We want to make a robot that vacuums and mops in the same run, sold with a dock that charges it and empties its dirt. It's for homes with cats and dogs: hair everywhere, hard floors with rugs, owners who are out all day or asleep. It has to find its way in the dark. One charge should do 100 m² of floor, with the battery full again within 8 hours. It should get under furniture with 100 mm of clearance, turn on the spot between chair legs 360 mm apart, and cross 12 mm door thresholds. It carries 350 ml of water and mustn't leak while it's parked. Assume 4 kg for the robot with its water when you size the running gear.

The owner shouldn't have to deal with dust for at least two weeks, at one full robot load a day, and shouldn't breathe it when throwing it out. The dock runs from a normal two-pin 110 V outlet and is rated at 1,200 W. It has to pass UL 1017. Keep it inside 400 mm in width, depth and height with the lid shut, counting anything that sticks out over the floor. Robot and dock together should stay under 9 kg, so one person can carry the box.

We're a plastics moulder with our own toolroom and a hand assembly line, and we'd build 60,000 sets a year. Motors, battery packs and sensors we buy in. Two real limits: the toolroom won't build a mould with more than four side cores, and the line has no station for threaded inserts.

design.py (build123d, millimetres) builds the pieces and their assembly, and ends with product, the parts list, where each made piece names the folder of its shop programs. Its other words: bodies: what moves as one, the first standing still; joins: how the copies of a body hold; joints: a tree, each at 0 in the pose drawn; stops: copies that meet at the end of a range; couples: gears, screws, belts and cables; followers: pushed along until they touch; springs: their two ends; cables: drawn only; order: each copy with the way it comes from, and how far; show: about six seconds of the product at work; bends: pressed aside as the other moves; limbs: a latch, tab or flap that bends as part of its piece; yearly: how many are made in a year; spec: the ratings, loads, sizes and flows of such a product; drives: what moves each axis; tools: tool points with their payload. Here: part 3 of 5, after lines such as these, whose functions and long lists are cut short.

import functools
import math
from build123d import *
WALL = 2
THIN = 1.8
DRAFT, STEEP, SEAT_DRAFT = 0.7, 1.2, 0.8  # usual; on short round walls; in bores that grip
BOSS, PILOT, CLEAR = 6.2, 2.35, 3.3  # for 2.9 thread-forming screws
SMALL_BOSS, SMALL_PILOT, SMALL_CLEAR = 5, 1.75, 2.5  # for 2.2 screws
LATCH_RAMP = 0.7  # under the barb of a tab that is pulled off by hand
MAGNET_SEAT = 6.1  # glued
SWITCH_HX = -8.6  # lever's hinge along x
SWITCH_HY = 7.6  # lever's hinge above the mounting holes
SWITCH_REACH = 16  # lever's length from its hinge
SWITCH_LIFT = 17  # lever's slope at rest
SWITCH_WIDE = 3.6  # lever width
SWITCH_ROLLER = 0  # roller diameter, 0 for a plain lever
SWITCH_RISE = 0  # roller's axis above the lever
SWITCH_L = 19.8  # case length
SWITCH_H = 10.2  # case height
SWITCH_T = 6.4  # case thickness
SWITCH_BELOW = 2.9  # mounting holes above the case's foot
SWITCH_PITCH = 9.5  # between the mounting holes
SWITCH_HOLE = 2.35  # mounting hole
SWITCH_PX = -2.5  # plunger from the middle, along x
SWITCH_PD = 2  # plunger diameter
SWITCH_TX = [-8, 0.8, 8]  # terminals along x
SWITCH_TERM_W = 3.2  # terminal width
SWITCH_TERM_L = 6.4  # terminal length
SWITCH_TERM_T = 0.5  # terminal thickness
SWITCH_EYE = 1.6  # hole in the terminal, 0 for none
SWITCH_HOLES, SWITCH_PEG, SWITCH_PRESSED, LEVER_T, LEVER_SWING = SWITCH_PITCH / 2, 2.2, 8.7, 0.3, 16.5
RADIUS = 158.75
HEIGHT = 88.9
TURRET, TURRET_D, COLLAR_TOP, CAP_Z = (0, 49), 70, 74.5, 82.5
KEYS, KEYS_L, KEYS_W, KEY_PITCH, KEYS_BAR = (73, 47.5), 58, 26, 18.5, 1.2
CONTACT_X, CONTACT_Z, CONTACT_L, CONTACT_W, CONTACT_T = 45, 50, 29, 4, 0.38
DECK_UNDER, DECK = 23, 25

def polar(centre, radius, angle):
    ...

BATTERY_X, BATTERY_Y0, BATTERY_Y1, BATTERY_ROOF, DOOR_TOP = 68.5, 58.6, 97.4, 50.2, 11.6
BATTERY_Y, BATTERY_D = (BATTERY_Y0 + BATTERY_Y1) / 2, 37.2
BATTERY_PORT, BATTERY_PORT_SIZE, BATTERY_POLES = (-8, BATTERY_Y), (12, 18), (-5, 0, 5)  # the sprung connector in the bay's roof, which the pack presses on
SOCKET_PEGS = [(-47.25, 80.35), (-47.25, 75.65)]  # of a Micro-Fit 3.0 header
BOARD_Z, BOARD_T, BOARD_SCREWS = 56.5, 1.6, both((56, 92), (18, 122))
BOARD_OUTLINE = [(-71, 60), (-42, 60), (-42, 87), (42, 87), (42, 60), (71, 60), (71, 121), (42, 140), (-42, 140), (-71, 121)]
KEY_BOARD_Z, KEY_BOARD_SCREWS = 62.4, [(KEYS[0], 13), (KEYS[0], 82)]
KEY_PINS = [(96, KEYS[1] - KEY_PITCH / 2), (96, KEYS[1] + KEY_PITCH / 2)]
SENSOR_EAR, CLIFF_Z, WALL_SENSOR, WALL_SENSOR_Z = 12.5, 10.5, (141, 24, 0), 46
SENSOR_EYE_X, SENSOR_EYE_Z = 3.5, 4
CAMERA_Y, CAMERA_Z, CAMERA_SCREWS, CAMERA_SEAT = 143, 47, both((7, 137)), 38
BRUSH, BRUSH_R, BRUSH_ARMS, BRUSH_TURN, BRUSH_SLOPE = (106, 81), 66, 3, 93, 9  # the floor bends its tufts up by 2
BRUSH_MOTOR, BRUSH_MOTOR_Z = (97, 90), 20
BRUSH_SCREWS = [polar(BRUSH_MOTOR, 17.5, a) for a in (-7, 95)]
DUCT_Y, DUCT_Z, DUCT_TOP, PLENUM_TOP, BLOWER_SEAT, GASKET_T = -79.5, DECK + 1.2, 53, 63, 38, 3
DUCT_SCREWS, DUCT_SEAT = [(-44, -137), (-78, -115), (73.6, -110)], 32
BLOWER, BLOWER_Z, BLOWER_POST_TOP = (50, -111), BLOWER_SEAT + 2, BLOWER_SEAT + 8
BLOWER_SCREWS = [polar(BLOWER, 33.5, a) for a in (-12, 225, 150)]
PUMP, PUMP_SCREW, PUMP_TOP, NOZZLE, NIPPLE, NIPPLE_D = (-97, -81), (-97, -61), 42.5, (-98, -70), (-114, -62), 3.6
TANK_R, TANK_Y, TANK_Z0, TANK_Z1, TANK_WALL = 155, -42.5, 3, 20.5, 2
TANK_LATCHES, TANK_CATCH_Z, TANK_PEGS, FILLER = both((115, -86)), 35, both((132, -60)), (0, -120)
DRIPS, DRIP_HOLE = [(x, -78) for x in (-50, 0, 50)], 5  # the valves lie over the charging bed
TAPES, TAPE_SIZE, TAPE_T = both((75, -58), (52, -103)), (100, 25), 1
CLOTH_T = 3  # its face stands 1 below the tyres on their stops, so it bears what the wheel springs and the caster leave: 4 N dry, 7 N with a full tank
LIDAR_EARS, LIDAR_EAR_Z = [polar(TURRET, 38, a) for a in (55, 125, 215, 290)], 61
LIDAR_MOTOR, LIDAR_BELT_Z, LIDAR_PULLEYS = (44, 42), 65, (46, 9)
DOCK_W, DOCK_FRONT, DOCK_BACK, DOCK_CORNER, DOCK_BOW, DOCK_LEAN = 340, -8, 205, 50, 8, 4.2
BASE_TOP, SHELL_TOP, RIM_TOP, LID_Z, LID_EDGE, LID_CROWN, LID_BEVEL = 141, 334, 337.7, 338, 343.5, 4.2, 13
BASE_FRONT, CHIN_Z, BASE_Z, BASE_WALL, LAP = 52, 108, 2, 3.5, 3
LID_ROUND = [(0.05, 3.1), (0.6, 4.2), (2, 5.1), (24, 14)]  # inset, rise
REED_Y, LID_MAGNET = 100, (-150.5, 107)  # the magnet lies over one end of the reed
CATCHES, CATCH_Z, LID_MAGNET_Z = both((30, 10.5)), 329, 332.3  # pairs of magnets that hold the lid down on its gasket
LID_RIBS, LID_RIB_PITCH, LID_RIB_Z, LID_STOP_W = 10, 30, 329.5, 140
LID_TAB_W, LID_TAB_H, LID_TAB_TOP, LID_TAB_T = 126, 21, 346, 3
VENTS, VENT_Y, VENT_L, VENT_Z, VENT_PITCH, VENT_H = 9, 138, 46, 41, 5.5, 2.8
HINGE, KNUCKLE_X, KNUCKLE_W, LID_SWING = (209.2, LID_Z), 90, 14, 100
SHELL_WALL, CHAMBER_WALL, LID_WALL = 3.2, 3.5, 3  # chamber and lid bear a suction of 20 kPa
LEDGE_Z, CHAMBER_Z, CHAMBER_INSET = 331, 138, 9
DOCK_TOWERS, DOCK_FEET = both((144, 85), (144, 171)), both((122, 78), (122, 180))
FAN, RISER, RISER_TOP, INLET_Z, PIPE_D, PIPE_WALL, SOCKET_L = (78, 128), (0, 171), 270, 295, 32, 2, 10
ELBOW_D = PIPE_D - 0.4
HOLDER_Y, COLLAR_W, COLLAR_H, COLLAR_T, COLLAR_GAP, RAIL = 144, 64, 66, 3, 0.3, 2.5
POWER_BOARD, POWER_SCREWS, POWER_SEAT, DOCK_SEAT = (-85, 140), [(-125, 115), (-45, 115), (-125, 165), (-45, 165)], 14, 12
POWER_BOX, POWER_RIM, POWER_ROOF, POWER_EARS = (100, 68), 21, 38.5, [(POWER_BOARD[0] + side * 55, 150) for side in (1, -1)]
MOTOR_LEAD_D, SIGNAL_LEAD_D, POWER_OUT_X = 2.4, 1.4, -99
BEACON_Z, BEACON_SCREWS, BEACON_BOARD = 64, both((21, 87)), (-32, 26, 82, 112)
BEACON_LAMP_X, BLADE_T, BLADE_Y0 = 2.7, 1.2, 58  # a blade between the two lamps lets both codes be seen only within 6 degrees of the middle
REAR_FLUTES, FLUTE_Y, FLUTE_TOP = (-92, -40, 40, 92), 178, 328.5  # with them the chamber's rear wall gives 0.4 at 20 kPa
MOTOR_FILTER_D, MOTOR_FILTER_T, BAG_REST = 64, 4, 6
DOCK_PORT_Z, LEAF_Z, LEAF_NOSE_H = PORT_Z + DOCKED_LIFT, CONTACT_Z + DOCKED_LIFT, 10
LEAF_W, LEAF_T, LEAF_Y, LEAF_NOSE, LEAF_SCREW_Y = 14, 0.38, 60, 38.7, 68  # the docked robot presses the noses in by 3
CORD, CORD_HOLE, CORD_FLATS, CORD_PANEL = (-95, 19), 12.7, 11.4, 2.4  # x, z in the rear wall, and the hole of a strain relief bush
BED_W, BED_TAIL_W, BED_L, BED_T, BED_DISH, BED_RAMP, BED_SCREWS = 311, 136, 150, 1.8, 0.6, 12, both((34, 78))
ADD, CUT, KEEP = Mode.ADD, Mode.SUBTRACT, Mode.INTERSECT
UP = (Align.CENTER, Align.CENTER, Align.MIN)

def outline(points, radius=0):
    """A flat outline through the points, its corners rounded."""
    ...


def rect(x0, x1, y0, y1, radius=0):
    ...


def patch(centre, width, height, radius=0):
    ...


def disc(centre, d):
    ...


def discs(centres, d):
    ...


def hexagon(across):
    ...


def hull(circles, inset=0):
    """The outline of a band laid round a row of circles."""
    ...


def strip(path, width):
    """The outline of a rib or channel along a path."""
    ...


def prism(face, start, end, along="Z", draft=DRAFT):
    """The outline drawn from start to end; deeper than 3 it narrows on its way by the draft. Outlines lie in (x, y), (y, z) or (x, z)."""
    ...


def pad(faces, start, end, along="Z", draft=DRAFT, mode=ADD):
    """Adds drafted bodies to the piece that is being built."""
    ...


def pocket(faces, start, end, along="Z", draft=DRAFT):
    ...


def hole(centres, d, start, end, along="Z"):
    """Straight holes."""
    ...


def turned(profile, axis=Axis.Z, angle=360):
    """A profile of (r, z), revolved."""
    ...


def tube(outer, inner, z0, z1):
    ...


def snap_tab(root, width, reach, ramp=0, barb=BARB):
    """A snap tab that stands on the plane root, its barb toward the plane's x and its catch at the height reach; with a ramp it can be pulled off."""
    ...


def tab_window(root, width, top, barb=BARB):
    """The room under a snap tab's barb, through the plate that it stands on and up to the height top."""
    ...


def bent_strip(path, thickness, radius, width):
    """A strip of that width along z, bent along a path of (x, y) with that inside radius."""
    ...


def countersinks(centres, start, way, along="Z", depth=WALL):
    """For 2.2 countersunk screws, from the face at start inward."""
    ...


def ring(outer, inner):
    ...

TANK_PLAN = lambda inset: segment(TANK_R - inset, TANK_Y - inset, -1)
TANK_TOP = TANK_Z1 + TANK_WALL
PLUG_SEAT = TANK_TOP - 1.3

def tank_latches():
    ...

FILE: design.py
def make_tank_lid():
    dish = lambda grow: hull([(FILLER, 9.3 + grow), ((FILLER[0] + 9, FILLER[1]), 5 + grow)])  # with room for a nail beside the plug
    with BuildPart() as lid:
        pad(TANK_PLAN(0), TANK_Z1, TANK_TOP)
        pad((TANK_PLAN(TANK_WALL + 0.1) - TANK_PLAN(TANK_WALL + 1.3)).face(), TANK_Z1, TANK_Z1 - 1.5)  # tongue of the welded seam
        pad([dish(1.7), disc(NIPPLE, 14)], TANK_Z1, TANK_Z1 - 1.5)
        pad(discs(TANK_PEGS, 4), TANK_TOP, TANK_TOP + 3)
        add([snap_tab(root, 10, TANK_CATCH_Z - 0.2 - TANK_TOP, LATCH_RAMP) for root in tank_latches()])
        pocket([dish(0), disc(NIPPLE, 10.6)], PLUG_SEAT, TANK_TOP)
        pocket([disc(FILLER, 12), disc(NIPPLE, 7)], TANK_Z1 - 1.5, PLUG_SEAT)
        pocket(rect(FILLER[0] - 12, FILLER[0], FILLER[1] - 2, FILLER[1] + 2), TANK_Z1 - 1.5, TANK_Z1)  # groove that lets the air out while the tank is filled
    return lid.part


def make_fill_plug():
    with BuildPart() as plug:
        add(turned([(0, 1.2), (9, 1.2), (9, 0), (6.25, 0), (6.25, -2.2), (6.6, -2.5), (6.6, -2.9), (5.6, -4.5), (4.5, -4.5), (4.4, -0.2), (0, -0.2)]))
    return plug.part


def make_air_seat():
    """It grips the chassis's air spigot all round, and ends in a slit nose that lets air in and no water out; the slit, cut after moulding, is shut."""
    with BuildPart() as seat:
        add(turned([(2.4, 1.2), (5.1, 1.2), (5.1, 0), (3.55, 0), (3.55, -2.2), (3.95, -2.5), (3.95, -2.9), (3.2, -3.8), (2.5, -3.8), (0.9, -6.4), (0, -6.4),
                    (0, -5.7), (0.5, -5.7), (1.8, -3.6), (1.8, 0)]))
    return seat.part


def make_mop_cloth():
    with BuildPart() as cloth:
        pad(TANK_PLAN(2), 0, CLOTH_T)
    return cloth.part


def circuit_board(face, holes):
    with BuildPart() as board:
        pad(face, 0, BOARD_T)
        hole(holes, SMALL_CLEAR, 0, BOARD_T)
    return board.part


KEY_BOARD = (KEYS[0] - 15, KEY_PINS[0][0] + 2.5, 8, 91)


def make_main_board():
    return circuit_board((outline(BOARD_OUTLINE) - discs(SOCKET_PEGS, 3)).face(), BOARD_SCREWS)


def make_key_board():
    return circuit_board(rect(*KEY_BOARD), KEY_BOARD_SCREWS)


def make_beacon_board():
    return circuit_board(rect(*BEACON_BOARD), BEACON_SCREWS)


# ================================================================ dock
def dock_front(z):
    return DOCK_FRONT + (LID_EDGE - z) * math.tan(math.radians(DOCK_LEAN))


def narrowing(z):
    """How far the draft has drawn the sides in at that height."""
    return max(LID_Z - z, 0) * math.tan(math.radians(0.55))


def dock_plan(z, inset=0, front=None, bow=DOCK_BOW):
    """The dock from above at that height: a rounded box whose front is bowed."""
    narrow = inset + narrowing(z)
    half, back, r = DOCK_W / 2 - narrow, DOCK_BACK - narrow, DOCK_CORNER - inset
    nose = (dock_front(z) if front is None else front) + inset
    bow_r = (DOCK_W / 2 - DOCK_CORNER) ** 2 / (2 * bow) - inset
    turn = math.degrees(math.asin((half - r) / (bow_r - r)))
    corner = polar((0, nose + bow_r), bow_r - r, turn - 90)
    right = [[polar(corner, r, a) for a in (turn - 90, turn / 2 - 45, 0)], [polar((half - r, back - r), r, a) for a in (0, 45, 90)]]
    arcs = [[(-right[0][0][0], right[0][0][1]), (0, nose), right[0][0]], *right, *[[(-x, y) for x, y in arc[::-1]] for arc in right[::-1]]]
    edges = []
    for arc, following in zip(arcs, arcs[1:] + arcs[:1]):
        edges.append(Edge.make_three_point_arc(*arc))
        if math.dist(arc[2], following[0]) > 0.01:
            edges.append(Edge.make_line(arc[2], following[0]))
    return Face(Wire(edges)).moved(Pos(0, 0, z))


def flat_plan(z, inset):
    return dock_plan(z, inset).moved(Pos(0, 0, -z))


def dock_body(*plans):
    return Solid.make_loft([plan.outer_wire() for plan in plans], ruled=True)


def dock_slice(z0, z1, inset=0):
    return dock_body(dock_plan(z0, inset), dock_plan(z1, inset))


def base_body(inset):
    """The base: set back under the canister, with a sloping chin."""
    lift = 0.6 * inset
    return dock_body(dock_plan(BASE_Z + inset, inset, BASE_FRONT + 1.3, 2), dock_plan(CHIN_Z + lift, inset, BASE_FRONT, 2),
                     dock_plan(BASE_TOP - 6 + lift, inset), dock_plan(BASE_TOP + LAP, inset))


def base_face(z):
    """The middle of the base's front wall at that height."""
    return BASE_FRONT + 1.3 * (CHIN_Z - z) / (CHIN_Z - BASE_Z)


VENT_SLOTS = [patch((VENT_Y, VENT_Z + (k - (VENTS - 1) / 2) * VENT_PITCH), VENT_L, VENT_H, 1.2) for k in range(VENTS)]
LEAF_SLOTS = [patch((side * CONTACT_X, LEAF_Z), LEAF_W + 2, LEAF_NOSE_H + 3, 1) for side in (1, -1)]
BEACON_WINDOW = patch((0, BEACON_Z + 4), 40, 12, 3)
BASE_FLOOR, CHAMBER_FLOOR = BASE_Z + BASE_WALL, CHAMBER_Z + CHAMBER_WALL
RISER_FOOT = CHAMBER_FLOOR + 1.5
CORD_SEAT = DOCK_BACK - narrowing(CORD[1]) - BASE_WALL + CORD_PANEL


def flatted(centre, d, flats):
    return (disc(centre, d) & patch(centre, 2 * d, flats)).face()


def base_openings(wall):
    """Vents in the sides: the port, the beacon's window and the contacts' slots in front, the cord's hole behind."""
    if wall == "+Y":
        return [prism(disc(CORD, 18), DOCK_BACK, CORD_SEAT, "Y", STEEP), prism(flatted(CORD, CORD_HOLE, CORD_FLATS), CORD_SEAT, CORD_SEAT - 3, "Y")]
    faces, start, depth = {"+X": (VENT_SLOTS, DOCK_W / 2, -9), "-X": (VENT_SLOTS, -DOCK_W / 2, 9),
                           "-Y": ([disc((0, DOCK_PORT_Z), PIPE_D + 0.2), BEACON_WINDOW, *LEAF_SLOTS], BASE_FRONT - 1, 6.5)}[wall]
    return [prism(face, start, start + depth, wall[1]) for face in faces]


def power_box(inset=0):
    return patch(POWER_BOARD, POWER_BOX[0] - 2 * inset, POWER_BOX[1] - 2 * inset, 4 - inset)


def make_dock_base():
    leaves = [(side * CONTACT_X, LEAF_SCREW_Y) for side in (1, -1)]
    (box_x, box_y), (box_w, box_l) = POWER_BOARD, POWER_BOX
    with BuildPart() as fence:  # with its cover it keeps the motor's exhaust off the power board; the leads fill its notches
        pad((power_box(-0.2) - power_box(THIN + 0.2)).face(), BASE_FLOOR, POWER_RIM)
        pocket(patch((CORD[0], box_y + box_l / 2), 2 * PLUG_CD + 0.4, 8), POWER_RIM, CORD[1] - PLUG_CD / 2 - 0.1)
        pocket([patch((box_x + box_w / 2, FAN[1] + k), 8, MOTOR_LEAD_D + 0.3) for k in (-3, 3)], POWER_RIM, POWER_RIM - MOTOR_LEAD_D - 0.2)
        pocket(patch((POWER_OUT_X, box_y - box_l / 2), 3 * SIGNAL_LEAD_D + 1.6, 8), POWER_RIM, POWER_RIM - SIGNAL_LEAD_D - 0.2)
    with BuildPart() as base:
        add(base_body(0))
        pocket((flat_plan(BASE_TOP, -2) - flat_plan(BASE_TOP, SHELL_WALL / 2 + 0.15)).face(), BASE_TOP, BASE_TOP + LAP)  # lap joint with the shell
        add(base_body(BASE_WALL), mode=CUT)
        # inside
        pad(discs(DOCK_TOWERS, 16), BASE_FLOOR, CHAMBER_Z - 10)
        pad(discs(DOCK_TOWERS, BOSS), CHAMBER_Z - 10, CHAMBER_Z)
        pocket(discs(DOCK_TOWERS, 12.4), BASE_Z, CHAMBER_Z - 12)
        pad(disc(FAN, 52), BASE_FLOOR, BASE_FLOOR + 12)
        pocket(disc(FAN, 47.8), BASE_FLOOR + 12, BASE_FLOOR)
        pad(discs(leaves + BED_SCREWS, BOSS), BASE_FLOOR, DOCK_SEAT)
        pad(discs(POWER_SCREWS, BOSS), BASE_FLOOR, POWER_SEAT)
        add(fence.part)
        pad(discs(POWER_EARS, BOSS + 0.4), BASE_FLOOR, POWER_RIM + 1)
        pad(discs(BEACON_SCREWS, 7.4), BASE_FLOOR, BEACON_Z - 8)
        pad(discs(BEACON_SCREWS, SMALL_BOSS), BEACON_Z - 8, BEACON_Z)
        pocket(discs(BEACON_SCREWS, 4.8), BASE_Z, BEACON_Z - 10)
        pad([rect(-150, -20, 100, 102), rect(-150, -20, 178, 180), rect(20, 150, 186, 188)], BASE_FLOOR, BASE_FLOOR + 5)  # stiffening ribs
        pad(patch((0, 90), 16, 2), BASE_FLOOR, DOCK_PORT_Z - ELBOW_D / 2)  # rests of the elbow
        pad(patch((0, RISER[1] - 10), 16, 2), BASE_FLOOR, DOCK_PORT_Z - ELBOW_D / 2 - 0.5)
        pocket(discs(DOCK_TOWERS, PILOT), CHAMBER_Z, CHAMBER_Z - 9)
        pocket(discs(leaves, PILOT), DOCK_SEAT, BASE_FLOOR - 0.6)
        pocket(discs(POWER_SCREWS, PILOT), POWER_SEAT, BASE_FLOOR - 0.6)
        pocket(discs(POWER_EARS, PILOT), POWER_RIM + 1, POWER_RIM - 9)
        pocket(discs(BEACON_SCREWS, SMALL_PILOT), BEACON_Z, BEACON_Z - 7)
        pocket(discs(BED_SCREWS, SMALL_PILOT), BASE_Z, DOCK_SEAT)
        add([opening for wall in ("+X", "-X", "-Y", "+Y") for opening in base_openings(wall)], mode=CUT)
    return base.part


def make_power_cover():
    with BuildPart() as cover:
        pad(power_box(), POWER_RIM, POWER_ROOF)
        pad([hull([(ear, 4.8), ((POWER_BOARD[0], ear[1]), 4.8)]) for ear in POWER_EARS], POWER_RIM, POWER_RIM + 3)
        pocket(power_box(THIN), POWER_RIM, POWER_ROOF - THIN)
        hole(POWER_EARS, BOSS + 0.3, POWER_RIM, POWER_RIM + 1)  # they find the bosses
        hole(POWER_EARS, CLEAR, POWER_RIM, POWER_RIM + 3)
    return cover.part


def make_dock_shell():
    with BuildPart() as shell:
        add(dock_slice(BASE_TOP, SHELL_TOP))
        add(dock_slice(BASE_TOP, SHELL_TOP, SHELL_WALL), mode=CUT)
        pocket(flat_plan(BASE_TOP, SHELL_WALL / 2), BASE_TOP, BASE_TOP + LAP)  # lap joint with the base
    return shell.part


def hinge_lugs():
    return [(side * KNUCKLE_X + end * (KNUCKLE_W / 2 + 2.3) - 2, side * KNUCKLE_X + end * (KNUCKLE_W / 2 + 2.3) + 2) for side in (1, -1) for end in (1, -1)]


TAB_BACK = DOCK_FRONT - 0.4
CHAMBER_SPRUE, CHAMBER_RIB_H, SWITCH_LEAD = (-20, 100), 12, (-8, HOLDER_Y)


def make_bag_chamber():
    floor, wall = CHAMBER_FLOOR, CHAMBER_WALL
    flutes = lambda r: [rect(x - r, x + r, y - 25, y + r) for x, y in CATCHES]
    rear_flutes = lambda r: [rect(x - r, x + r, FLUTE_Y - r, DOCK_BACK) for x in REAR_FLUTES]
    with BuildPart() as columns:  # the front wall is folded in under each catch magnet, and the rear wall four times
        pad(flutes(4 + wall), LEDGE_Z, floor, draft=-0.55)
        pad(rear_flutes(4 + wall), FLUTE_TOP, floor, draft=-0.55)
        add(dock_slice(floor, LEDGE_Z, CHAMBER_INSET + wall / 2), mode=KEEP)
    with BuildPart() as chamber:
        add([dock_slice(SHELL_TOP, RIM_TOP), dock_slice(LEDGE_Z - wall, SHELL_TOP, SHELL_WALL + 0.2), dock_slice(CHAMBER_Z, LEDGE_Z - wall, CHAMBER_INSET)])
        for x0, x1 in hinge_lugs():
            pad([disc(HINGE, 7.6), rect(DOCK_BACK - 2, HINGE[0], SHELL_TOP + 0.2, RIM_TOP)], x0, x1, "X", 0)
        add([dock_slice(LEDGE_Z, RIM_TOP, SHELL_WALL + 2.2), dock_slice(floor, LEDGE_Z, CHAMBER_INSET + wall)], mode=CUT)
        add(columns.part)
        pocket(flutes(4), CATCH_Z - WALL, CHAMBER_Z, draft=-0.55)
        pocket(rear_flutes(4), FLUTE_TOP - wall, CHAMBER_Z, draft=-0.55)
        pad([rect(x - 1.1, x + 1.1, 45, 170) for x in (-110, -75, -40)], CHAMBER_Z, CHAMBER_Z - CHAMBER_RIB_H)  # they carry the floor beside the motor
        hole(CATCHES, MAGNET_SEAT, CATCH_Z, LEDGE_Z)
        pad(disc(RISER, PIPE_D + 4.4), floor, RISER_FOOT + SOCKET_L, draft=STEEP)  # sockets for the riser and the lower elbow
        pad(disc(RISER, PIPE_D + 4.4), CHAMBER_Z, floor - SOCKET_L, draft=STEEP)
        pocket(disc(RISER, PIPE_D + 0.4), RISER_FOOT + SOCKET_L, RISER_FOOT, draft=SEAT_DRAFT)
        pocket(disc(RISER, PIPE_D + 0.6), floor - SOCKET_L, floor, draft=SEAT_DRAFT)
        hole([RISER], PIPE_D - 6, floor, RISER_FOOT)
        pad(disc(CHAMBER_SPRUE, 5), CHAMBER_Z, CHAMBER_Z - CHAMBER_RIB_H, draft=-DRAFT)  # the sprue's stub
        pad(disc(FAN, 72), CHAMBER_Z, CHAMBER_Z - 3)  # locates the motor's seal
        hole([FAN], 68.4, CHAMBER_Z - 3, CHAMBER_Z)
        pocket([patch((FAN[0] + 6 * k, FAN[1]), 3.6, 2 * math.sqrt(24 ** 2 - (6 * k) ** 2)) for k in range(-3, 4)], CHAMBER_Z, floor)  # grille over the motor
        pad([rect(x - 0.7, x + 0.7, 45, 135) for x in (-110, -55, 0, FAN[0] - 42, FAN[0] + 42)], floor, floor + BAG_REST)  # they keep the bag off the floor
        pad((disc(FAN, MOTOR_FILTER_D + 2 * THIN) - disc(FAN, MOTOR_FILTER_D)).face(), floor, floor + BAG_REST)  # the motor filter's ring, and its rests
        pad([patch((FAN[0] + x, FAN[1]), 1.4, 2 * math.sqrt(29 ** 2 - x ** 2)) for x in (-21, -9, 9, 21)], floor, floor + BAG_REST - MOTOR_FILTER_T)
        hole(DOCK_TOWERS, CLEAR, CHAMBER_Z, floor)
        hole([SWITCH_LEAD], 14, CHAMBER_Z + 1.5, floor)  # for a grommet of 8 in a panel of 1.5
        hole([SWITCH_LEAD], 8, CHAMBER_Z, floor)
        hole([HINGE], 2.96, -DOCK_W, DOCK_W, "X")
    return chamber.part


def make_motor_filter():
    """It keeps what spills from the bag out of the motor, and is pulled out to be washed."""
    with BuildPart() as foam:
        pad(disc((0, 0), MOTOR_FILTER_D + 1), 0, MOTOR_FILTER_T, draft=0)
    return foam.part


def lid_plan(inset):
    return flat_plan(LID_Z, inset)


def over_the_lid(below):
    """The air over the lid's top, lowered by below: it is crowned from side to side and bevelled along the front."""
    top, reach = LID_EDGE + LID_CROWN - below, 200
    foot = top - LID_CROWN * (2 * reach / DOCK_W) ** 2
    crowned = Face(Wire([Edge.make_three_point_arc((-reach, foot), (0, top), (reach, foot)),
                         *Wire.make_polygon([(reach, foot), (reach, 400), (-reach, 400), (-reach, foot)], close=False).edges()]))
    bevel = lambda y: (DOCK_FRONT + y, LID_EDGE - below - 0.5 + y * math.tan(math.radians(LID_BEVEL)))
    return [prism(outline([bevel(-20), bevel(60), (DOCK_FRONT - 20, 400)]), -210, 210, "X", 0), prism(crowned, DOCK_FRONT - 15, 240, "Y", 0)]


def make_dock_lid():
    mid_wall = [(x, LID_EDGE + LID_CROWN * (1 - (2 * x / DOCK_W) ** 2) - LID_WALL / 2) for x in (-170, -100, -35, 35, 100, 170)]
    with BuildPart() as ribs:
        pad([rect(-162.8, 162.8, y - 0.8, y + 0.8) for y in (65, 135)], LID_Z + 10, LID_Z + 0.5)
        pad(outline(mid_wall + [(170, LID_Z), (-170, LID_Z)]), 0, DOCK_BACK, "Y", 0, KEEP)
        pad((lid_plan(6.4) - lid_plan(8)).face(), LID_EDGE, LEDGE_Z + 2.2)  # it presses the gasket, and backs the chamber's rim under suction
        for centres, d, top in ((CATCHES, MAGNET_SEAT, LID_EDGE + 2), ([LID_MAGNET], MAGNET_SEAT + 4, LID_EDGE - 1)):
            pad(discs(centres, d + 3), top, LID_MAGNET_Z)
            hole(centres, d, LID_MAGNET_Z, LID_MAGNET_Z + 3)
            pocket(discs(centres, d - 1.4), LID_MAGNET_Z + 3, top, draft=STEEP)
    with BuildPart() as beams:  # they carry the suction from front to back
        pad([patch(((k - (LID_RIBS - 1) / 2) * LID_RIB_PITCH, DOCK_BACK / 2), THIN, DOCK_W) for k in range(LID_RIBS)], LID_Z + 12, LID_RIB_Z, draft=0.55)
        add(dock_body(*(lid_plan(inset).moved(Pos(0, 0, z)) for inset, z in ((22, LID_RIB_Z), (7.2, LID_Z - 2), (7.2, LID_Z + 12)))), mode=KEEP)
    with BuildPart() as room:
        pad(lid_plan(LID_WALL + 1), LID_Z, LID_Z + 12)
        for air in over_the_lid(LID_WALL):
            add(air, mode=CUT)
        pocket(outline([(DOCK_BACK, LID_Z + 1), (DOCK_BACK, 400), (DOCK_BACK - 40, LID_Z + 17)]), -210, 210, "X", 0)
        add(beams.part, mode=CUT)
    with BuildPart() as lid:
        for (inset, z0), (onward, z1) in zip([(0, 0)] + LID_ROUND, LID_ROUND):
            pad(lid_plan(inset), LID_Z + z0, LID_Z + z1, draft=math.degrees(math.atan2(onward - inset, z1 - z0)))
        for air in over_the_lid(0):
            add(air, mode=CUT)
        pad(rect(-LID_TAB_W / 2 + 3, LID_TAB_W / 2 - 3, TAB_BACK - 0.7, DOCK_FRONT + 4), LID_Z, LID_Z + 3)  # tongue that the tab is welded to
        add(room.part, mode=CUT)
        add([ribs.part, split(beams.part, Plane.XY.offset(LID_Z), Keep.BOTTOM, mode=Mode.PRIVATE)])
        for side in (1, -1):  # knuckles
            pad([disc(HINGE, 7.6), rect(DOCK_BACK - 1.5, HINGE[0], LID_Z, LID_Z + 3)], side * KNUCKLE_X - KNUCKLE_W / 2, side * KNUCKLE_X + KNUCKLE_W / 2,
                "X", 0)
        pad([rect(DOCK_BACK - 1.5, HINGE[0] + 3, LID_Z, LID_Z + 2.1), rect(HINGE[0], HINGE[0] + 12, LID_Z - 2.25, LID_Z)], -LID_STOP_W / 2, LID_STOP_W / 2, "X",
            0)  # it stops the open lid on the shell
        for side in (1, -1):
            hole([HINGE], 3.2, side * (KNUCKLE_X - KNUCKLE_W), side * (KNUCKLE_X + KNUCKLE_W), "X")
    return lid.part


def make_lid_tab():
    with BuildPart() as tab:
        pad(patch((0, LID_TAB_TOP - LID_TAB_H / 2), LID_TAB_W, LID_TAB_H, 3), TAB_BACK, TAB_BACK - LID_TAB_T, "Y")
        fillet(tab.faces().sort_by(Axis.Y)[0].edges(), 0.8)
        pocket(patch((0, LID_Z + 1.5), LID_TAB_W - 5.8, 3.2), TAB_BACK, TAB_BACK - 0.7, "Y")
    return tab.part


def make_lid_gasket():
    with BuildPart() as gasket:
        pad((flat_plan(LEDGE_Z, 5.6) - flat_plan(LEDGE_Z, 11.4)).face(), 0, 3)
    return gasket.part


def elbow(reach, rise, d_out, d_up):
    """A mitred pipe bend about the origin: one leg toward -y, one up; the diameters are those of the two mouths."""
    grow = lambda length: length * math.tan(math.radians(0.55))
    with BuildPart() as pipe:
        pad(disc((0, 0), d_out), -reach, 0, "Y", 0)
        pad(disc((0, 0), d_up + 2 * grow(rise)), 0, rise, draft=0.55)
        pad(disc((0, 0), d_up + 2 * grow(rise)), 0, -d_out / 2 - 0.5)
        pocket(disc((0, 0), d_out - 3), -reach, 0, "Y", 0.55)
        pocket(disc((0, 0), d_up - 3.2), rise, -d_out / 2 + 2.5, draft=0.55)
    return pipe.part


PORT_MOUTH = BASE_FRONT + 0.5


def make_lower_elbow():
    """The blade on its back stands between the beacon's lamps."""
    with BuildPart() as pipe:
        add(elbow(RISER[1] - PORT_MOUTH, CHAMBER_FLOOR - (GASKET_T - 1) - DOCK_PORT_Z, ELBOW_D, PIPE_D - 0.1))
        pad(rect(-BLADE_T / 2 - 0.15, BLADE_T / 2 + 0.15, BLADE_Y0 - RISER[1], BEACON_BOARD[2] - 0.3 - RISER[1]), ELBOW_D / 2 - 0.5, BEACON_Z + 9 - DOCK_PORT_Z)
    return pipe.part


def make_elbow_seal():
    with BuildPart() as seal:
        pad(ring(PIPE_D + 0.3, PIPE_D - 6), 0, GASKET_T)
    return seal.part


def make_riser():
    with BuildPart() as pipe:
        add(tube(PIPE_D, PIPE_D - 2 * PIPE_WALL, RISER_FOOT, RISER_TOP))
    return pipe.part


def make_upper_elbow():
    """Its socket fits over the riser."""
    with BuildPart() as pipe:
        pad(disc((0, 0), PIPE_D), HOLDER_Y - RISER[1], 0, "Y", 0)
        pad(disc((0, 0), PIPE_D + 4.6), 0, RISER_TOP - INLET_Z - SOCKET_L)
        pad(disc((0, 0), PIPE_D + 4.6), 0, PIPE_D / 2 + 1)
        pocket(disc((0, 0), PIPE_D - 3.6), HOLDER_Y - RISER[1], 0, "Y")
        pocket(disc((0, 0), PIPE_D + 0.36), RISER_TOP - INLET_Z - SOCKET_L, PIPE_D / 2 - 1, draft=SEAT_DRAFT)
    return pipe.part


def holder_hooks():
    return [Plane((side * (COLLAR_W / 2 + 0.15), HOLDER_Y, INLET_Z + z), x_dir=(-side, 0, 0), z_dir=(0, -1, 0)) for side in (1, -1) for z in (-20, 20)]


BAG_SWITCH = (0, INLET_Z - COLLAR_H / 2 - SWITCH_PRESSED)
COLLAR_FRONT, COLLAR_SEAL_SEAT = HOLDER_Y - COLLAR_GAP - COLLAR_T, HOLDER_Y + 1.1

def make_bag_holder():
    screw, peg = [(BAG_SWITCH[0] + way * SWITCH_HOLES, BAG_SWITCH[1]) for way in (-1, 1)]
    with BuildPart() as holder:
        pad(rect(-COLLAR_W / 2 - 3, COLLAR_W / 2 + 3, BAG_SWITCH[1] - 6, INLET_Z + COLLAR_H / 2 - 3, 3), HOLDER_Y, HOLDER_Y + WALL, "Y")
        pad(disc((0, INLET_Z), PIPE_D + 3.6), HOLDER_Y + WALL, HOLDER_Y + 7, "Y")
        pad(disc((0, INLET_Z), PIPE_D + 14), HOLDER_Y + WALL, COLLAR_SEAL_SEAT + THIN, "Y")
        pad(disc(screw, SMALL_BOSS), HOLDER_Y + WALL, HOLDER_Y + 7, "Y")
        pocket(disc((0, INLET_Z), PIPE_D + 0.3), HOLDER_Y + 7, HOLDER_Y, "Y", SEAT_DRAFT)
        hole([(0, INLET_Z)], PIPE_D + 10.6, HOLDER_Y, COLLAR_SEAL_SEAT, "Y")
        pocket(disc(screw, SMALL_PILOT), HOLDER_Y, HOLDER_Y + 7, "Y")
        add([tab_window(root, 14, 0, RAIL) for root in holder_hooks()], mode=CUT)
        add([snap_tab(root, 14, HOLDER_Y - COLLAR_FRONT, barb=RAIL) for root in holder_hooks()])  # rails that the collar slides down in
        pad([patch((side * 22, INLET_Z - COLLAR_H / 2 - 0.8), 12, 1.6) for side in (1, -1)], HOLDER_Y, HOLDER_Y - 3, "Y")  # the collar stands on these
        pad(disc(peg, SWITCH_PEG), HOLDER_Y, HOLDER_Y - 3, "Y")
    return holder.part


def make_collar_seal():
    """It also holds the light, empty bag down on its switch."""
    with BuildPart() as seal:
        pad(ring(PIPE_D + 10, PIPE_D + 0.6), 0, 2)
    return seal.part


def make_port_seal():
    """Its soft lip follows the robot's curve, and is wide enough for a robot that docks 9 off the middle."""
    plate, lip = 1.4, 7
    with BuildPart() as seal:
        pad(patch((0, 0), 48, 30.5, 12), plate, lip + 2, draft=2)
        pocket(patch((0, 0), 45.4, 27.9, 10.7), plate, lip + 2, draft=-0.6)
        with Locations((0, 0, lip + RADIUS)):
            Cylinder(RADIUS, 50, rotation=(90, 0, 0), mode=CUT)
        pad(patch((0, 0), 50, 34, 12), 0, plate)
        pad(disc((0, 0), ELBOW_D - 2.4), 0, -6)
        pocket(disc((0, 0), ELBOW_D - 5.8), plate, -6)
    return seal.part


def make_motor_cup():
    with BuildPart() as cup:
        add(turned([(8, 0), (23.7, 0), (23.9, 14), (18, 14), (17.9, 6), (8, 6)]))
    return cup.part


FAN_TOP = CHAMBER_Z - 9
HOUSING_OUTLETS = [patch((52, 0), 20, 22).rotate(Axis.Z, 60 * k) for k in range(6)]


def make_motor_housing():
    """It leads the air down over the motor's windings, and keeps its noise in."""
    top, wall = CHAMBER_Z - BASE_FLOOR, 3
    with BuildPart() as housing:
        add(turned([(26.2, 0), (52.5, 0), (53.3, 66), (68.2, 79), (68.8, top), (68.8 - wall, top), (68.2 - wall, 80.1), (53.3 - wall, 67.1),
                    (52.5 - wall, wall), (26.2, wall)]))
        pocket(HOUSING_OUTLETS, 0, 26)
    return housing.part


def make_exhaust_filter():
    """Drawn flat, though its rear end bends into the corner"""
    with BuildPart() as foam:
        pad(patch((0, 0), VENT_L + 8, VENTS * VENT_PITCH + 8, 3), 0, 8, draft=0)
    return foam.part


def make_motor_seal():
    with BuildPart() as seal:
        add(turned([(31, 10.5), (33.6, 10.5), (34, 4), (40, 3), (40, 0), (24, 0), (24, -3), (21.9, -3), (21.9, 3), (30.4, 4)]))
    return seal.part


def make_beacon_window():
    with BuildPart() as window:
        pad(patch((0, 0), 39.6, 11.6, 2.8), BASE_WALL, 0)
        pad(patch((0, 0), 44, 16, 4), BASE_WALL, BASE_WALL + 1.4)
        pocket(patch((0, 0), 36.6, 8.6, 1.3), BASE_WALL + 1.4, 1.5)
    return window.part


LEAF_PATH = [(LEAF_SCREW_Y + 5, DOCK_SEAT + LEAF_T / 2), (LEAF_Y, DOCK_SEAT + LEAF_T / 2), (LEAF_Y, LEAF_Z - LEAF_NOSE_H / 2),
             (LEAF_NOSE, LEAF_Z - LEAF_NOSE_H / 2), (LEAF_NOSE, LEAF_Z + LEAF_NOSE_H / 2), (LEAF_NOSE + 19, LEAF_Z + LEAF_NOSE_H / 2)]
LEAF_BEND_R = 1.2


def make_dock_contact():
    with BuildPart() as leaf:
        add(bent_strip(LEAF_PATH, LEAF_T, LEAF_BEND_R, LEAF_W).moved(Plane.YZ.location))
        hole([(0, LEAF_SCREW_Y)], CLEAR, DOCK_SEAT - 1, DOCK_SEAT + 1)
    return leaf.part


def make_charging_bed():
    """A shallow tray under the whole cloth, which also catches the valves' last drops; the cloth slides onto it over a ramp."""
    nose = BASE_FRONT - BED_L
    with BuildPart() as bed:
        pad([rect(-BED_W / 2, BED_W / 2, nose, BASE_FRONT + 8, 20),
             rect(-BED_TAIL_W / 2, BED_TAIL_W / 2, BASE_FRONT - 30, 84, 20)], 0, BED_T)  # its tail passes between the dock's front feet
        pocket(outline([(nose, 0.6), (nose + BED_RAMP, BED_T), (nose, BED_T)]), -BED_W, BED_W, "X", 0)
        dishes = [(4 - BED_W / 2, -BED_TAIL_W / 2), (4 - BED_TAIL_W / 2, BED_TAIL_W / 2 - 4), (BED_TAIL_W / 2, BED_W / 2 - 4)]  # the cloth rides on the lands between them
        pocket([rect(x0, x1, nose + BED_RAMP + 3, BASE_FRONT - 2, 12) for x0, x1 in dishes], BED_T, BED_T - BED_DISH, draft=60)
        pad(discs(BED_SCREWS, 7), BED_T, BASE_Z)
        countersinks(BED_SCREWS, 0, 1)
    return bed.part


# ================================================================ bought parts
def make_screw(d, length):
    """Pan head with a cross recess."""
    head, high = 1.9 * d, 0.83 * d
    with BuildPart() as screw:
        add(turned([(0, -length), (d / 5, -length), (d / 2, 0.6 * d - length), (d / 2, 0), (head / 2, 0), (head / 2, 0.58 * high), (head / 3, high),
                    (0, high)]))
        pocket([patch((0, 0), d, d / 5), patch((0, 0), d / 5, d)], high, high / 2)
    return screw.part


def make_motor_screw():
    with BuildPart() as screw:
        add(turned([(0, -4), (1, -4), (1.25, -3.7), (1.25, 0), (2.5, 0), (2.5, 0.95), (1.5, 2.1), (0, 2.1)]))
        pocket([patch((0, 0), 2.4, 0.5), patch((0, 0), 0.5, 2.4)], 2.1, 1)
    return screw.part


def make_countersunk_screw(length):
    with BuildPart() as screw:
        add(turned([(0, -length), (0.4, -length), (1.1, 1.3 - length), (1.1, -1.1), (2.2, 0), (0, 0)]))
        pocket([patch((0, 0), 2.2, 0.45), patch((0, 0), 0.45, 2.2)], 0, -0.8)
    return screw.part


def make_pin(d, length):
    with BuildPart() as pin:
        Cylinder(d / 2, length, align=UP)
        chamfer(pin.edges().filter_by(GeomType.CIRCLE), d / 10)
    return pin.part


def make_ring(outer, inner, length):
    with BuildPart() as part:
        add(tube(outer, inner, 0, length))
    return part.part


def make_e_clip():
    with BuildPart() as clip:
        add(tube(7, 3.2, 0, 0.6))
        pocket(rect(0, 4, -1.4, 1.4), 0, 0.6)
    return clip.part


def make_foot():
    with BuildPart() as foot:
        add(turned([(0, 0), (6, 0), (5, -2), (0, -2)]))
    return foot.part


def motor_can(d, length, boss, boss_h, shaft, screws):
    """A brushed motor: its front on z = 0, its can toward -z, two M2.5 threads along y."""
    with BuildPart() as can:
        add(turned([(0, boss_h), (boss / 2, boss_h), (boss / 2, 0), (d / 2 - 0.8, 0), (d / 2, -0.8), (d / 2, 5 - length), (d / 2 - 0.5, 5 - length),
                    (d / 2 - 0.5, -length), (0, -length)]))
        hole([(0, 0)], shaft + 0.04, -length, boss_h)
        hole([(0, screws), (0, -screws)], 2.5, -3, 0)
    return can.part


WHEEL_MOTOR_L, ROLLER_MOTOR_L = 30.8, 37.8


def make_wheel_motor():
    with BuildPart() as motor:
        add(motor_can(24.4, WHEEL_MOTOR_L, 6.5, 1.7, 2, 8.5))
        pad(ring(22, 3), -WHEEL_MOTOR_L, -WHEEL_MOTOR_L - 1.2)  # the encoder's Hall board, with its socket
        pad(patch((0, 8.2), 10, 3.4), -WHEEL_MOTOR_L - 1.2, -WHEEL_MOTOR_L - 4.2)
    return motor.part


def make_wheel_motor_shaft():
    with BuildPart() as shaft:
        pad(disc((0, 0), 2), -WHEEL_MOTOR_L - 4, 7.6, draft=0)
        pad(disc((0, 0), 11), -WHEEL_MOTOR_L - 2, -WHEEL_MOTOR_L - 4)  # the encoder's magnet
    return shaft.part


def make_roller_motor():
    with BuildPart() as motor:
        add(motor_can(27.7, ROLLER_MOTOR_L, 10, 2, 2.3, 8))
        pad([patch((side * 9, 0), 0.4, 2.8) for side in (1, -1)], -ROLLER_MOTOR_L, -ROLLER_MOTOR_L - 5, draft=0)
    return motor.part


def make_brush_gearmotor():
    can, *ears = [(x - BRUSH[0], y - BRUSH[1]) for x, y in (BRUSH_MOTOR, *BRUSH_SCREWS)]
    with BuildPart() as motor:
        pad(hull([((0, 0), 6), (can, 12.6)]), 14.5, 28, draft=0)
        add(turned([(0, 28), (12.2, 28), (12.2, 51), (11.4, 52), (4, 52), (4, 54), (0, 54)]).moved(Pos(*can)))
        pad([hull([(can, 6), (ear, 3.4)]) for ear in ears], BRUSH_MOTOR_Z, BRUSH_MOTOR_Z + WALL)
        hole(ears, CLEAR, BRUSH_MOTOR_Z, BRUSH_MOTOR_Z + WALL)
        hole([(0, 0)], 6.06, 14.5, 26)
    return motor.part


def make_brush_shaft():
    with BuildPart() as shaft:
        pad(disc((0, 0), 6), 13, 25.9, draft=0)
        pad(hexagon(5), 13, 5.6, draft=0)
    return shaft.part


def make_lidar_base():
    ears = [(x - TURRET[0], y - TURRET[1]) for x, y in LIDAR_EARS]
    motor = (LIDAR_MOTOR[0] - TURRET[0], LIDAR_MOTOR[1] - TURRET[1])
    with BuildPart() as base:
        pad(hull([((0, 0), 29), (motor, 13)]), LIDAR_EAR_Z - 2, LIDAR_EAR_Z + 2, draft=0)
        pad(disc((0, 0), 56), LIDAR_EAR_Z - 2, LIDAR_EAR_Z - 5.5, draft=0)
        pad([hull([((0, 0), 9), (ear, 3)]) for ear in ears], LIDAR_EAR_Z - 2, LIDAR_EAR_Z)
        pad(disc(motor, 24.4), LIDAR_EAR_Z - 2, LIDAR_EAR_Z - 13, draft=0)
        pad(disc((0, 0), 25), LIDAR_EAR_Z + 2, LIDAR_EAR_Z + 9, draft=0)  # the head's bearing
        hole(ears, SMALL_CLEAR, LIDAR_EAR_Z - 2, LIDAR_EAR_Z)
        hole([motor], 2.06, LIDAR_EAR_Z - 8, LIDAR_EAR_Z + 2)
    return base.part


def pulley_rim(d):
    """The groove of a round belt of 1.5, d across at the cord's middle."""
    return [(d / 2 + 0.6, LIDAR_BELT_Z - 1.7), (d / 2 + 0.6, LIDAR_BELT_Z - 1.2), (d / 2 - 0.75, LIDAR_BELT_Z - 0.5), (d / 2 - 0.75, LIDAR_BELT_Z + 0.5),
            (d / 2 + 0.6, LIDAR_BELT_Z + 1.2), (d / 2 + 0.6, LIDAR_BELT_Z + 1.7)]


def make_lidar_head():
    top, under = HEIGHT - 3, LIDAR_BELT_Z + 1.7
    with BuildPart() as head:
        add(turned([(12.55, LIDAR_BELT_Z - 1.7), *pulley_rim(LIDAR_PULLEYS[0]), (27.5, under + 2), (27.5, top - 1.5), (26, top), (0, top),
                    (0, LIDAR_EAR_Z + 9.1), (12.55, LIDAR_EAR_Z + 9.1)]))
        hole([(-9, 78.5)], 5, 22, 30, "Y")  # laser
        hole([(8, 78.5)], 7, 21, 30, "Y")  # lens
    return head.part


def make_lidar_pulley():
    with BuildPart() as pulley:
        add(turned([(0, LIDAR_EAR_Z - 7.9), (1, LIDAR_EAR_Z - 7.9), (1, LIDAR_BELT_Z - 1.7), *pulley_rim(LIDAR_PULLEYS[1]), (0, LIDAR_BELT_Z + 1.7)]))
    return pulley.part


def make_lidar_belt():
    path = hull([(TURRET, LIDAR_PULLEYS[0] / 2), (LIDAR_MOTOR, LIDAR_PULLEYS[1] / 2)]).outer_wire()
    with BuildPart() as belt:
        with BuildSketch(Plane(path @ 0, z_dir=path % 0)):
            Circle(0.75)
        sweep(path=path)
    return belt.part


BLOWER_OUTLET = (35, 19.5)


def make_blower():
    ears = [(x - BLOWER[0], y - BLOWER[1]) for x, y in BLOWER_SCREWS]
    x, y = BLOWER_OUTLET
    with BuildPart() as blower:
        pad([disc((0, 0), 56), rect(0, x, y - 8.5, y + 8.5)], BLOWER_Z, BLOWER_Z + 16, draft=0)
        pad([hull([((0, 0), 8), (ear, 5)]) for ear in ears], BLOWER_POST_TOP + 1.5, BLOWER_POST_TOP + 3)
        pad(disc((0, 0), 34), BLOWER_Z + 16, BLOWER_Z + 24, draft=0)  # motor, with its driver board on top
        pad(patch((0, 0), 36, 36, 8), BLOWER_Z + 24, BLOWER_Z + 25.4)
        pad(patch((-10, 0), 5, 12), BLOWER_Z + 25.4, BLOWER_Z + 28)
        pocket([disc((0, 0), 52), rect(0, x, y - 6.5, y + 6.5)], BLOWER_Z + 1.5, BLOWER_Z + 14.5, draft=0)
        hole([(0, 0)], 24, BLOWER_Z, BLOWER_Z + 1.5)
        hole([(0, 0)], 3.06, BLOWER_Z + 14.5, BLOWER_Z + 23)
        hole(ears, 5, BLOWER_POST_TOP + 1.5, BLOWER_POST_TOP + 3)
    return blower.part


def vanes(d, eye):
    return [strip([polar((0, 0), eye / 2, 40 * k), polar((0, 0), d / 2 - 0.6, 40 * k + 45)], 0.9) for k in range(9)]


def make_blower_impeller():
    back = BLOWER_Z + 13.5
    with BuildPart() as impeller:
        pad(disc((0, 0), 44), back, back - 1.2)
        pad(vanes(44, 22), back - 1.2, BLOWER_Z + 3, draft=0)
        pad(disc((0, 0), 3), back, BLOWER_Z + 22.9, draft=0)
    return impeller.part


MOUNT_HOLE = 5  # hole in the panel
MOUNT_T = 1.5  # panel thickness
MOUNT_BORE = 3  # bore, for the screw
MOUNT_OD = 8  # flange diameter
MOUNT_F = 1.5  # flange thickness, each side
MOUNT_H = 4.5  # height over all
MOUNT_SKIN = 0  # skin that closes the bore at the outer face, 0 if open


def make_mount_grommet():
    with BuildPart() as grommet:
        with Locations((0, 0, MOUNT_F / 2), (0, 0, -MOUNT_T - MOUNT_F / 2)):
            Cylinder(MOUNT_OD / 2, MOUNT_F)
        fillet(grommet.edges(), 0.4 * MOUNT_F)
        with Locations((0, 0, -MOUNT_T / 2)):
            Cylinder(MOUNT_HOLE / 2, MOUNT_T)  # the groove that the panel sits in
        with Locations((0, 0, MOUNT_F - MOUNT_SKIN)):
            Cylinder(MOUNT_BORE / 2, MOUNT_H - MOUNT_SKIN, align=(Align.CENTER, Align.CENTER, Align.MAX), mode=Mode.SUBTRACT)
        rims = grommet.edges().filter_by(GeomType.CIRCLE).filter_by(lambda e: abs(e.radius - MOUNT_BORE / 2) < 0.01).sort_by(Axis.Z)
        fillet(rims[:1] if MOUNT_SKIN else rims, 0.2 * MOUNT_F)
    return grommet.part


def make_lead_grommet():
    """Its skin is pierced for two leads; it is slit to the rim, and laid round them once their plug is through the hole."""
    with BuildPart() as grommet:
        add(turned([(2.5, -1.8), (6, -1.8), (6, 0), (4, 0), (4, 1.5), (6, 1.5), (6, 3.3), (0, 3.3), (0, 2.5), (2.5, 2.5)]))
        pocket(patch((0, 0), 2.6, 1.3, 0.6), 2.5, 3.3)
    return grommet.part


def make_pump():
    with BuildPart() as pump:
        pad(patch((0, PUMP_TOP - 8), 13, 16, 5), -15, 15, "Y", 0)
        pad(disc((NOZZLE[0] - PUMP[0], NOZZLE[1] - PUMP[1]), NIPPLE_D - 0.2), PUMP_TOP - 1, PUMP_TOP + 5, draft=0)
        pad(hull([((0, 12), 3), ((0, PUMP_SCREW[1] - PUMP[1]), 2.6)]), DUCT_SEAT, DUCT_SEAT + WALL)
        hole([(0, PUMP_SCREW[1] - PUMP[1])], SMALL_CLEAR, DUCT_SEAT, DUCT_SEAT + WALL)
    return pump.part


def make_drip_valve():
    """It buttons into the tank's floor. Its slit stays shut under the 0.15 kPa of a full tank, and stands clear of the cloth."""
    r, floor = DRIP_HOLE / 2 + 0.1, TANK_WALL
    with BuildPart() as valve:
        add(turned([(0, 1.9), (1.5, 1.9), (1.5, floor + 1), (4, floor + 1), (4, floor), (r, floor), (r, 0), (r + 0.4, 0), (r - 0.2, -0.6), (1.5, -0.6), (1.5, 1.4),
                    (0, 1.4)]))
    return valve.part


def make_tape():
    with BuildPart() as tape:
        pad(patch((0, 0), *TAPE_SIZE, 3), 0, TAPE_T)
    return tape.part


def make_air_hose():
    """The pump presses air into the tank, which drives the water out through the drip valves."""
    bend_z = PUMP_TOP + 5.5
    with BuildPart() as hose:
        with BuildLine() as centre:
            rise = Line((*NOZZLE, PUMP_TOP + 0.5), (*NOZZLE, bend_z))
            TangentArc(rise @ 1, (*NIPPLE, bend_z), tangent=rise % 1)
            Line((*NIPPLE, bend_z), (*NIPPLE, DECK + 2))
        with BuildSketch(Plane(rise @ 0)):
            Circle(2.5)
            Circle(1.5, mode=CUT)
        sweep(path=centre.line)
    return hose.part


def make_sensor():
    """Two infrared eyes in one case, with an ear; they look down or toward +x."""
    with BuildPart() as sensor:
        pad(patch((0, 0), 8, 16, 1), 0, 10, draft=0)
        pad(hull([((0, 5), 3), ((0, SENSOR_EAR), 2.6)]), 8, 10)
        hole([(0, SENSOR_EAR)], SMALL_CLEAR, 8, 10)
        hole([(0, side * SENSOR_EYE_X) for side in (1, -1)], 4.4, 0, 0.8)
        hole([(side * SENSOR_EYE_X, SENSOR_EYE_Z) for side in (1, -1)], 4.4, 3.2, 4, "X")
    return sensor.part


def make_camera():
    with BuildPart() as camera:
        pad(rect(-9.5, 9.5, CAMERA_SEAT + WALL, CAMERA_Z + 7), CAMERA_Y, CAMERA_Y + 1.2, "Y")
        pad(patch((0, CAMERA_Z), 9, 9), CAMERA_Y + 1.2, CAMERA_Y + 4, "Y")
        pad(disc((0, CAMERA_Z), 7), CAMERA_Y + 4, CAMERA_Y + 7.5, "Y", 0)
    return camera.part


def make_antenna():
    with BuildPart() as antenna:
        pad(patch((0, 0), 9, 42, 1), 0, 0.4)
    return antenna.part


SPEAKER_D = 20  # outside diameter
SPEAKER_H = 4  # depth over all
SPEAKER_RIM = 1.6  # width of the gasket on the rim
SPEAKER_RIM_H = 0.5  # gasket thickness
SPEAKER_TRAY = 2  # basket depth, rim to floor
SPEAKER_FLOOR = 14.6  # diameter of the basket's floor
SPEAKER_CUP = 10  # magnet cup diameter
SPEAKER_VENT = 1.6  # vents in the floor


def make_speaker_basket():
    a, b, g = SPEAKER_D / 2 - SPEAKER_RIM - 0.8, SPEAKER_FLOOR / 2, -SPEAKER_RIM_H
    with BuildPart() as basket:
        with BuildSketch(Plane.XZ):  # 0.5 mm sheet, pressed to a tray with a flat rim
            with BuildLine():
                Polyline((0, -SPEAKER_TRAY), (b, -SPEAKER_TRAY), (a, g), (SPEAKER_D / 2, g), (SPEAKER_D / 2, g - 0.5), (a + 0.5, g - 0.5), (b + 0.4, -SPEAKER_TRAY - 0.5), (0, -SPEAKER_TRAY - 0.5), close=True)
            make_face()
        revolve(axis=Axis.Z)
        with PolarLocations((SPEAKER_CUP + SPEAKER_FLOOR) / 4, 6):
            Cylinder(SPEAKER_VENT / 2, 100, mode=Mode.SUBTRACT)
        with Locations((0, 0, -SPEAKER_H)):
            Cylinder(SPEAKER_CUP / 2, SPEAKER_H - SPEAKER_TRAY, align=(Align.CENTER, Align.CENTER, Align.MIN))  # the magnet in its cup
        fillet(basket.edges().group_by(Axis.Z)[0], 0.5)
    return basket.part


def make_speaker_cone():
    a, g, c = SPEAKER_D / 2 - SPEAKER_RIM, -SPEAKER_RIM_H, SPEAKER_CUP * 0.36
    roll, low = 0.07 * SPEAKER_D, -SPEAKER_TRAY + 0.6
    with BuildPart() as cone:
        with BuildSketch(Plane.XZ):  # rim, roll, cone and dome: one curve drawn twice, 0.25 mm apart
            with BuildLine():
                for up in (0, 0.25):
                    Line((a - 0.02, g + up), (a - 0.8, g + up))
                    ThreePointArc((a - 0.8, g + up), (a - 0.8 - roll / 2, g + up + 0.1 * roll), (a - 0.8 - roll, g + up))
                    Line((a - 0.8 - roll, g + up), (c, low + up))
                    ThreePointArc((c, low + up), (c / 2, low + up + 0.19 * c), (0, low + up + 0.25 * c))
                Line((a - 0.02, g), (a - 0.02, g + 0.25))
                Line((0, low + 0.25 * c), (0, low + 0.25 * c + 0.25))
            make_face()
        revolve(axis=Axis.Z)
    return cone.part


def make_speaker_gasket():
    with BuildPart() as gasket:
        Cylinder(SPEAKER_D / 2, SPEAKER_RIM_H, align=(Align.CENTER, Align.CENTER, Align.MAX))
        Cylinder(SPEAKER_D / 2 - SPEAKER_RIM, SPEAKER_RIM_H, align=(Align.CENTER, Align.CENTER, Align.MAX), mode=Mode.SUBTRACT)
    return gasket.part


def make_speaker_terminals():
    wide = (SPEAKER_FLOOR - SPEAKER_CUP) / 2 - 0.6
    with BuildPart() as terminals:
        with Locations((0, -(SPEAKER_FLOOR + SPEAKER_CUP) / 4, -SPEAKER_TRAY - 0.5)):
            Box(SPEAKER_CUP * 0.38, wide, 0.6, align=(Align.CENTER, Align.CENTER, Align.MAX))
        with Locations((-SPEAKER_CUP * 0.1, -(SPEAKER_FLOOR + SPEAKER_CUP) / 4, -SPEAKER_TRAY - 1.1), (SPEAKER_CUP * 0.1, -(SPEAKER_FLOOR + SPEAKER_CUP) / 4, -SPEAKER_TRAY - 1.1)):
            Cylinder(min(wide, SPEAKER_CUP * 0.2) * 0.4, 0.2, align=(Align.CENTER, Align.CENTER, Align.MAX))  # solder
    return terminals.part


def make_switch_case():
    top = SWITCH_H - SWITCH_BELOW
    with BuildPart() as case:
        with Locations((0, top - SWITCH_H / 2, SWITCH_T / 2)):
            Box(SWITCH_L, SWITCH_H, SWITCH_T)
        chamfer(case.edges().filter_by(Axis.Z), 0.4)
        with Locations((-SWITCH_PITCH / 2, 0, SWITCH_T / 2), (SWITCH_PITCH / 2, 0, SWITCH_T / 2)):
            Cylinder(SWITCH_HOLE / 2, SWITCH_T, mode=Mode.SUBTRACT)
        with Locations((SWITCH_PX, top - 1.4, SWITCH_T / 2)):
            Box(SWITCH_PD + 0.9, 2.8, SWITCH_PD + 0.1, mode=Mode.SUBTRACT)  # the plunger's guide
        with Locations((SWITCH_HX, SWITCH_HY, SWITCH_T / 2)):
            Cylinder(0.65, SWITCH_WIDE + 0.2, mode=Mode.SUBTRACT)  # groove for the lever's hinge
        with BuildSketch(Plane.XY.offset(SWITCH_T - 1.2)):
            with Locations((0, top - SWITCH_H / 2)):
                Rectangle(SWITCH_L, SWITCH_H)
                Rectangle(SWITCH_L - 0.4, SWITCH_H - 0.4, mode=Mode.SUBTRACT)
        extrude(amount=0.15, mode=Mode.SUBTRACT)  # joint of case and cover
    return case.part


def make_switch_lever():
    under = (SWITCH_PX - SWITCH_HX) * math.tan(math.radians(SWITCH_LIFT)) + SWITCH_HY  # the lever's height over the plunger
    foot = SWITCH_H - SWITCH_BELOW - 0.4
    with BuildPart() as lever:
        with Locations(Location((SWITCH_HX, SWITCH_HY, SWITCH_T / 2), (0, 0, SWITCH_LIFT))):
            Cylinder(0.6, SWITCH_WIDE)  # rolled end, the hinge
            with Locations((SWITCH_REACH / 2, 0, 0)):
                Box(SWITCH_REACH, 0.3, SWITCH_WIDE)
            if SWITCH_ROLLER:
                with Locations((SWITCH_REACH, SWITCH_RISE / 2 + 0.3, SWITCH_WIDE / 2 - 0.15), (SWITCH_REACH, SWITCH_RISE / 2 + 0.3, 0.15 - SWITCH_WIDE / 2)):
                    Box(2, SWITCH_RISE + 0.9, 0.3)  # ears
                with Locations((SWITCH_REACH, SWITCH_RISE, 0)):
                    Cylinder(SWITCH_ROLLER / 2, SWITCH_WIDE - 0.6)
                    Cylinder(0.6, SWITCH_WIDE + 0.4)
        with Locations(Location((SWITCH_PX, (under - 0.1 + foot) / 2, SWITCH_T / 2), (90, 0, 0))):
            Cylinder(SWITCH_PD / 2, under - 0.1 - foot)  # the plunger, which follows the lever
    return lever.part


def make_switch_terminals():
    with BuildPart() as tabs:
        with Locations(*[(x, -SWITCH_BELOW - SWITCH_TERM_L / 2, SWITCH_T / 2) for x in SWITCH_TX]):
            Box(SWITCH_TERM_T, SWITCH_TERM_L, SWITCH_TERM_W)
        if SWITCH_EYE:
            with Locations(*[Location((x, -SWITCH_BELOW - SWITCH_TERM_L + 2.2, SWITCH_T / 2), (0, 90, 0)) for x in SWITCH_TX]):
                Cylinder(SWITCH_EYE / 2, 2, mode=Mode.SUBTRACT)
    return tabs.part


def make_battery():
    """Eight 18650 cells in a wrap. Its three contact pads lie on top and off the middle, so that a reversed pack touches nothing."""
    top = DOOR_TOP + BATTERY_D
    with BuildPart() as pack:
        pad(patch((BATTERY_Y, DOOR_TOP + BATTERY_D / 2), BATTERY_D, BATTERY_D, 9), -67.8, 67.8, "X", 0)
        pocket([patch((BATTERY_PORT[0], BATTERY_Y + y), 9, 4.2) for y in BATTERY_POLES], top, top - 0.2)
    return pack.part


def make_battery_connector():
    """It snaps into the bay's roof from below; its three sprung plungers are drawn as the pack presses them in."""
    width, length = BATTERY_PORT_SIZE
    roof = BATTERY_ROOF + THIN
    with BuildPart() as connector:
        pad(patch((0, 0), width + 3, length + 3, 1), BATTERY_ROOF, BATTERY_ROOF - 0.9)
        pad(patch((0, 0), width, length), BATTERY_ROOF, roof + 3, draft=0)
        pad([outline([(side * length / 2, roof + 0.05), (side * (length / 2 + 0.6), roof + 0.05), (side * length / 2, roof + 2)]) for side in (1, -1)], -3, 3, "X", 0)
        pad(discs([(0, y) for y in BATTERY_POLES], 2.4), BATTERY_ROOF - 0.9, DOOR_TOP + BATTERY_D - 0.2)
    return connector.part


def make_battery_pad():
    with BuildPart() as foam:
        pad(patch((0, 0), 36, 16, 2), 0, 2)
    return foam.part


def make_dock_motor():
    """A through-flow vacuum motor: fan case on top, open frame and brushes under it."""
    foot = BASE_FLOOR + 6
    with BuildPart() as motor:
        add(turned([(0, foot), (18, foot), (18, foot + 16), (30, foot + 20), (30, foot + 40), (44, foot + 42), (44, FAN_TOP - 42), (65, FAN_TOP - 38),
                    (65, FAN_TOP - 6), (42, FAN_TOP), (0, FAN_TOP)]))
        pad(patch((0, 0), 14, 96), foot + 22, foot + 36, draft=0)  # brush holders
        add(turned([(0, FAN_TOP - 32), (62, FAN_TOP - 32), (62, FAN_TOP - 8), (24, FAN_TOP - 3), (24, FAN_TOP), (0, FAN_TOP)]), mode=CUT)
        hole([polar((0, 0), 54, 45 * k) for k in range(8)], 12, FAN_TOP - 42, FAN_TOP - 32)
        hole([(0, 0)], 8.06, foot + 3, FAN_TOP - 32)
    return motor.part


def make_dock_fan():
    with BuildPart() as fan:
        pad(disc((0, 0), 112), FAN_TOP - 26, FAN_TOP - 24.8)
        pad(vanes(112, 44), FAN_TOP - 24.8, FAN_TOP - 12, draft=0)
        pad(disc((0, 0), 8), BASE_FLOOR + 9.1, FAN_TOP - 22, draft=0)
    return fan.part


def make_power_board():
    with BuildPart() as board:
        pad(patch(POWER_BOARD, 90, 60, 2), POWER_SEAT, POWER_SEAT + BOARD_T)
        pad([patch((POWER_BOARD[0] - 8, POWER_BOARD[1]), 22, 20), patch((POWER_BOARD[0] + 22, POWER_BOARD[1] + 8), 15, 19),
             disc((POWER_BOARD[0] - 30, POWER_BOARD[1] - 6), 13)],
            POWER_SEAT + BOARD_T, POWER_SEAT + 20, draft=0)  # transformer, relay, capacitor
        pad([patch((CORD[0], POWER_BOARD[1] + 24), 16, 6), patch((POWER_OUT_X, POWER_BOARD[1] - 24), 16, 6), patch((POWER_BOARD[0] + 39, FAN[1]), 6, 16)],
            POWER_SEAT + BOARD_T, POWER_SEAT + 10, draft=0)  # side-entry sockets for the cord, the beacon board and the motor
        hole(POWER_SCREWS, CLEAR, POWER_SEAT, POWER_SEAT + BOARD_T)
    return board.part
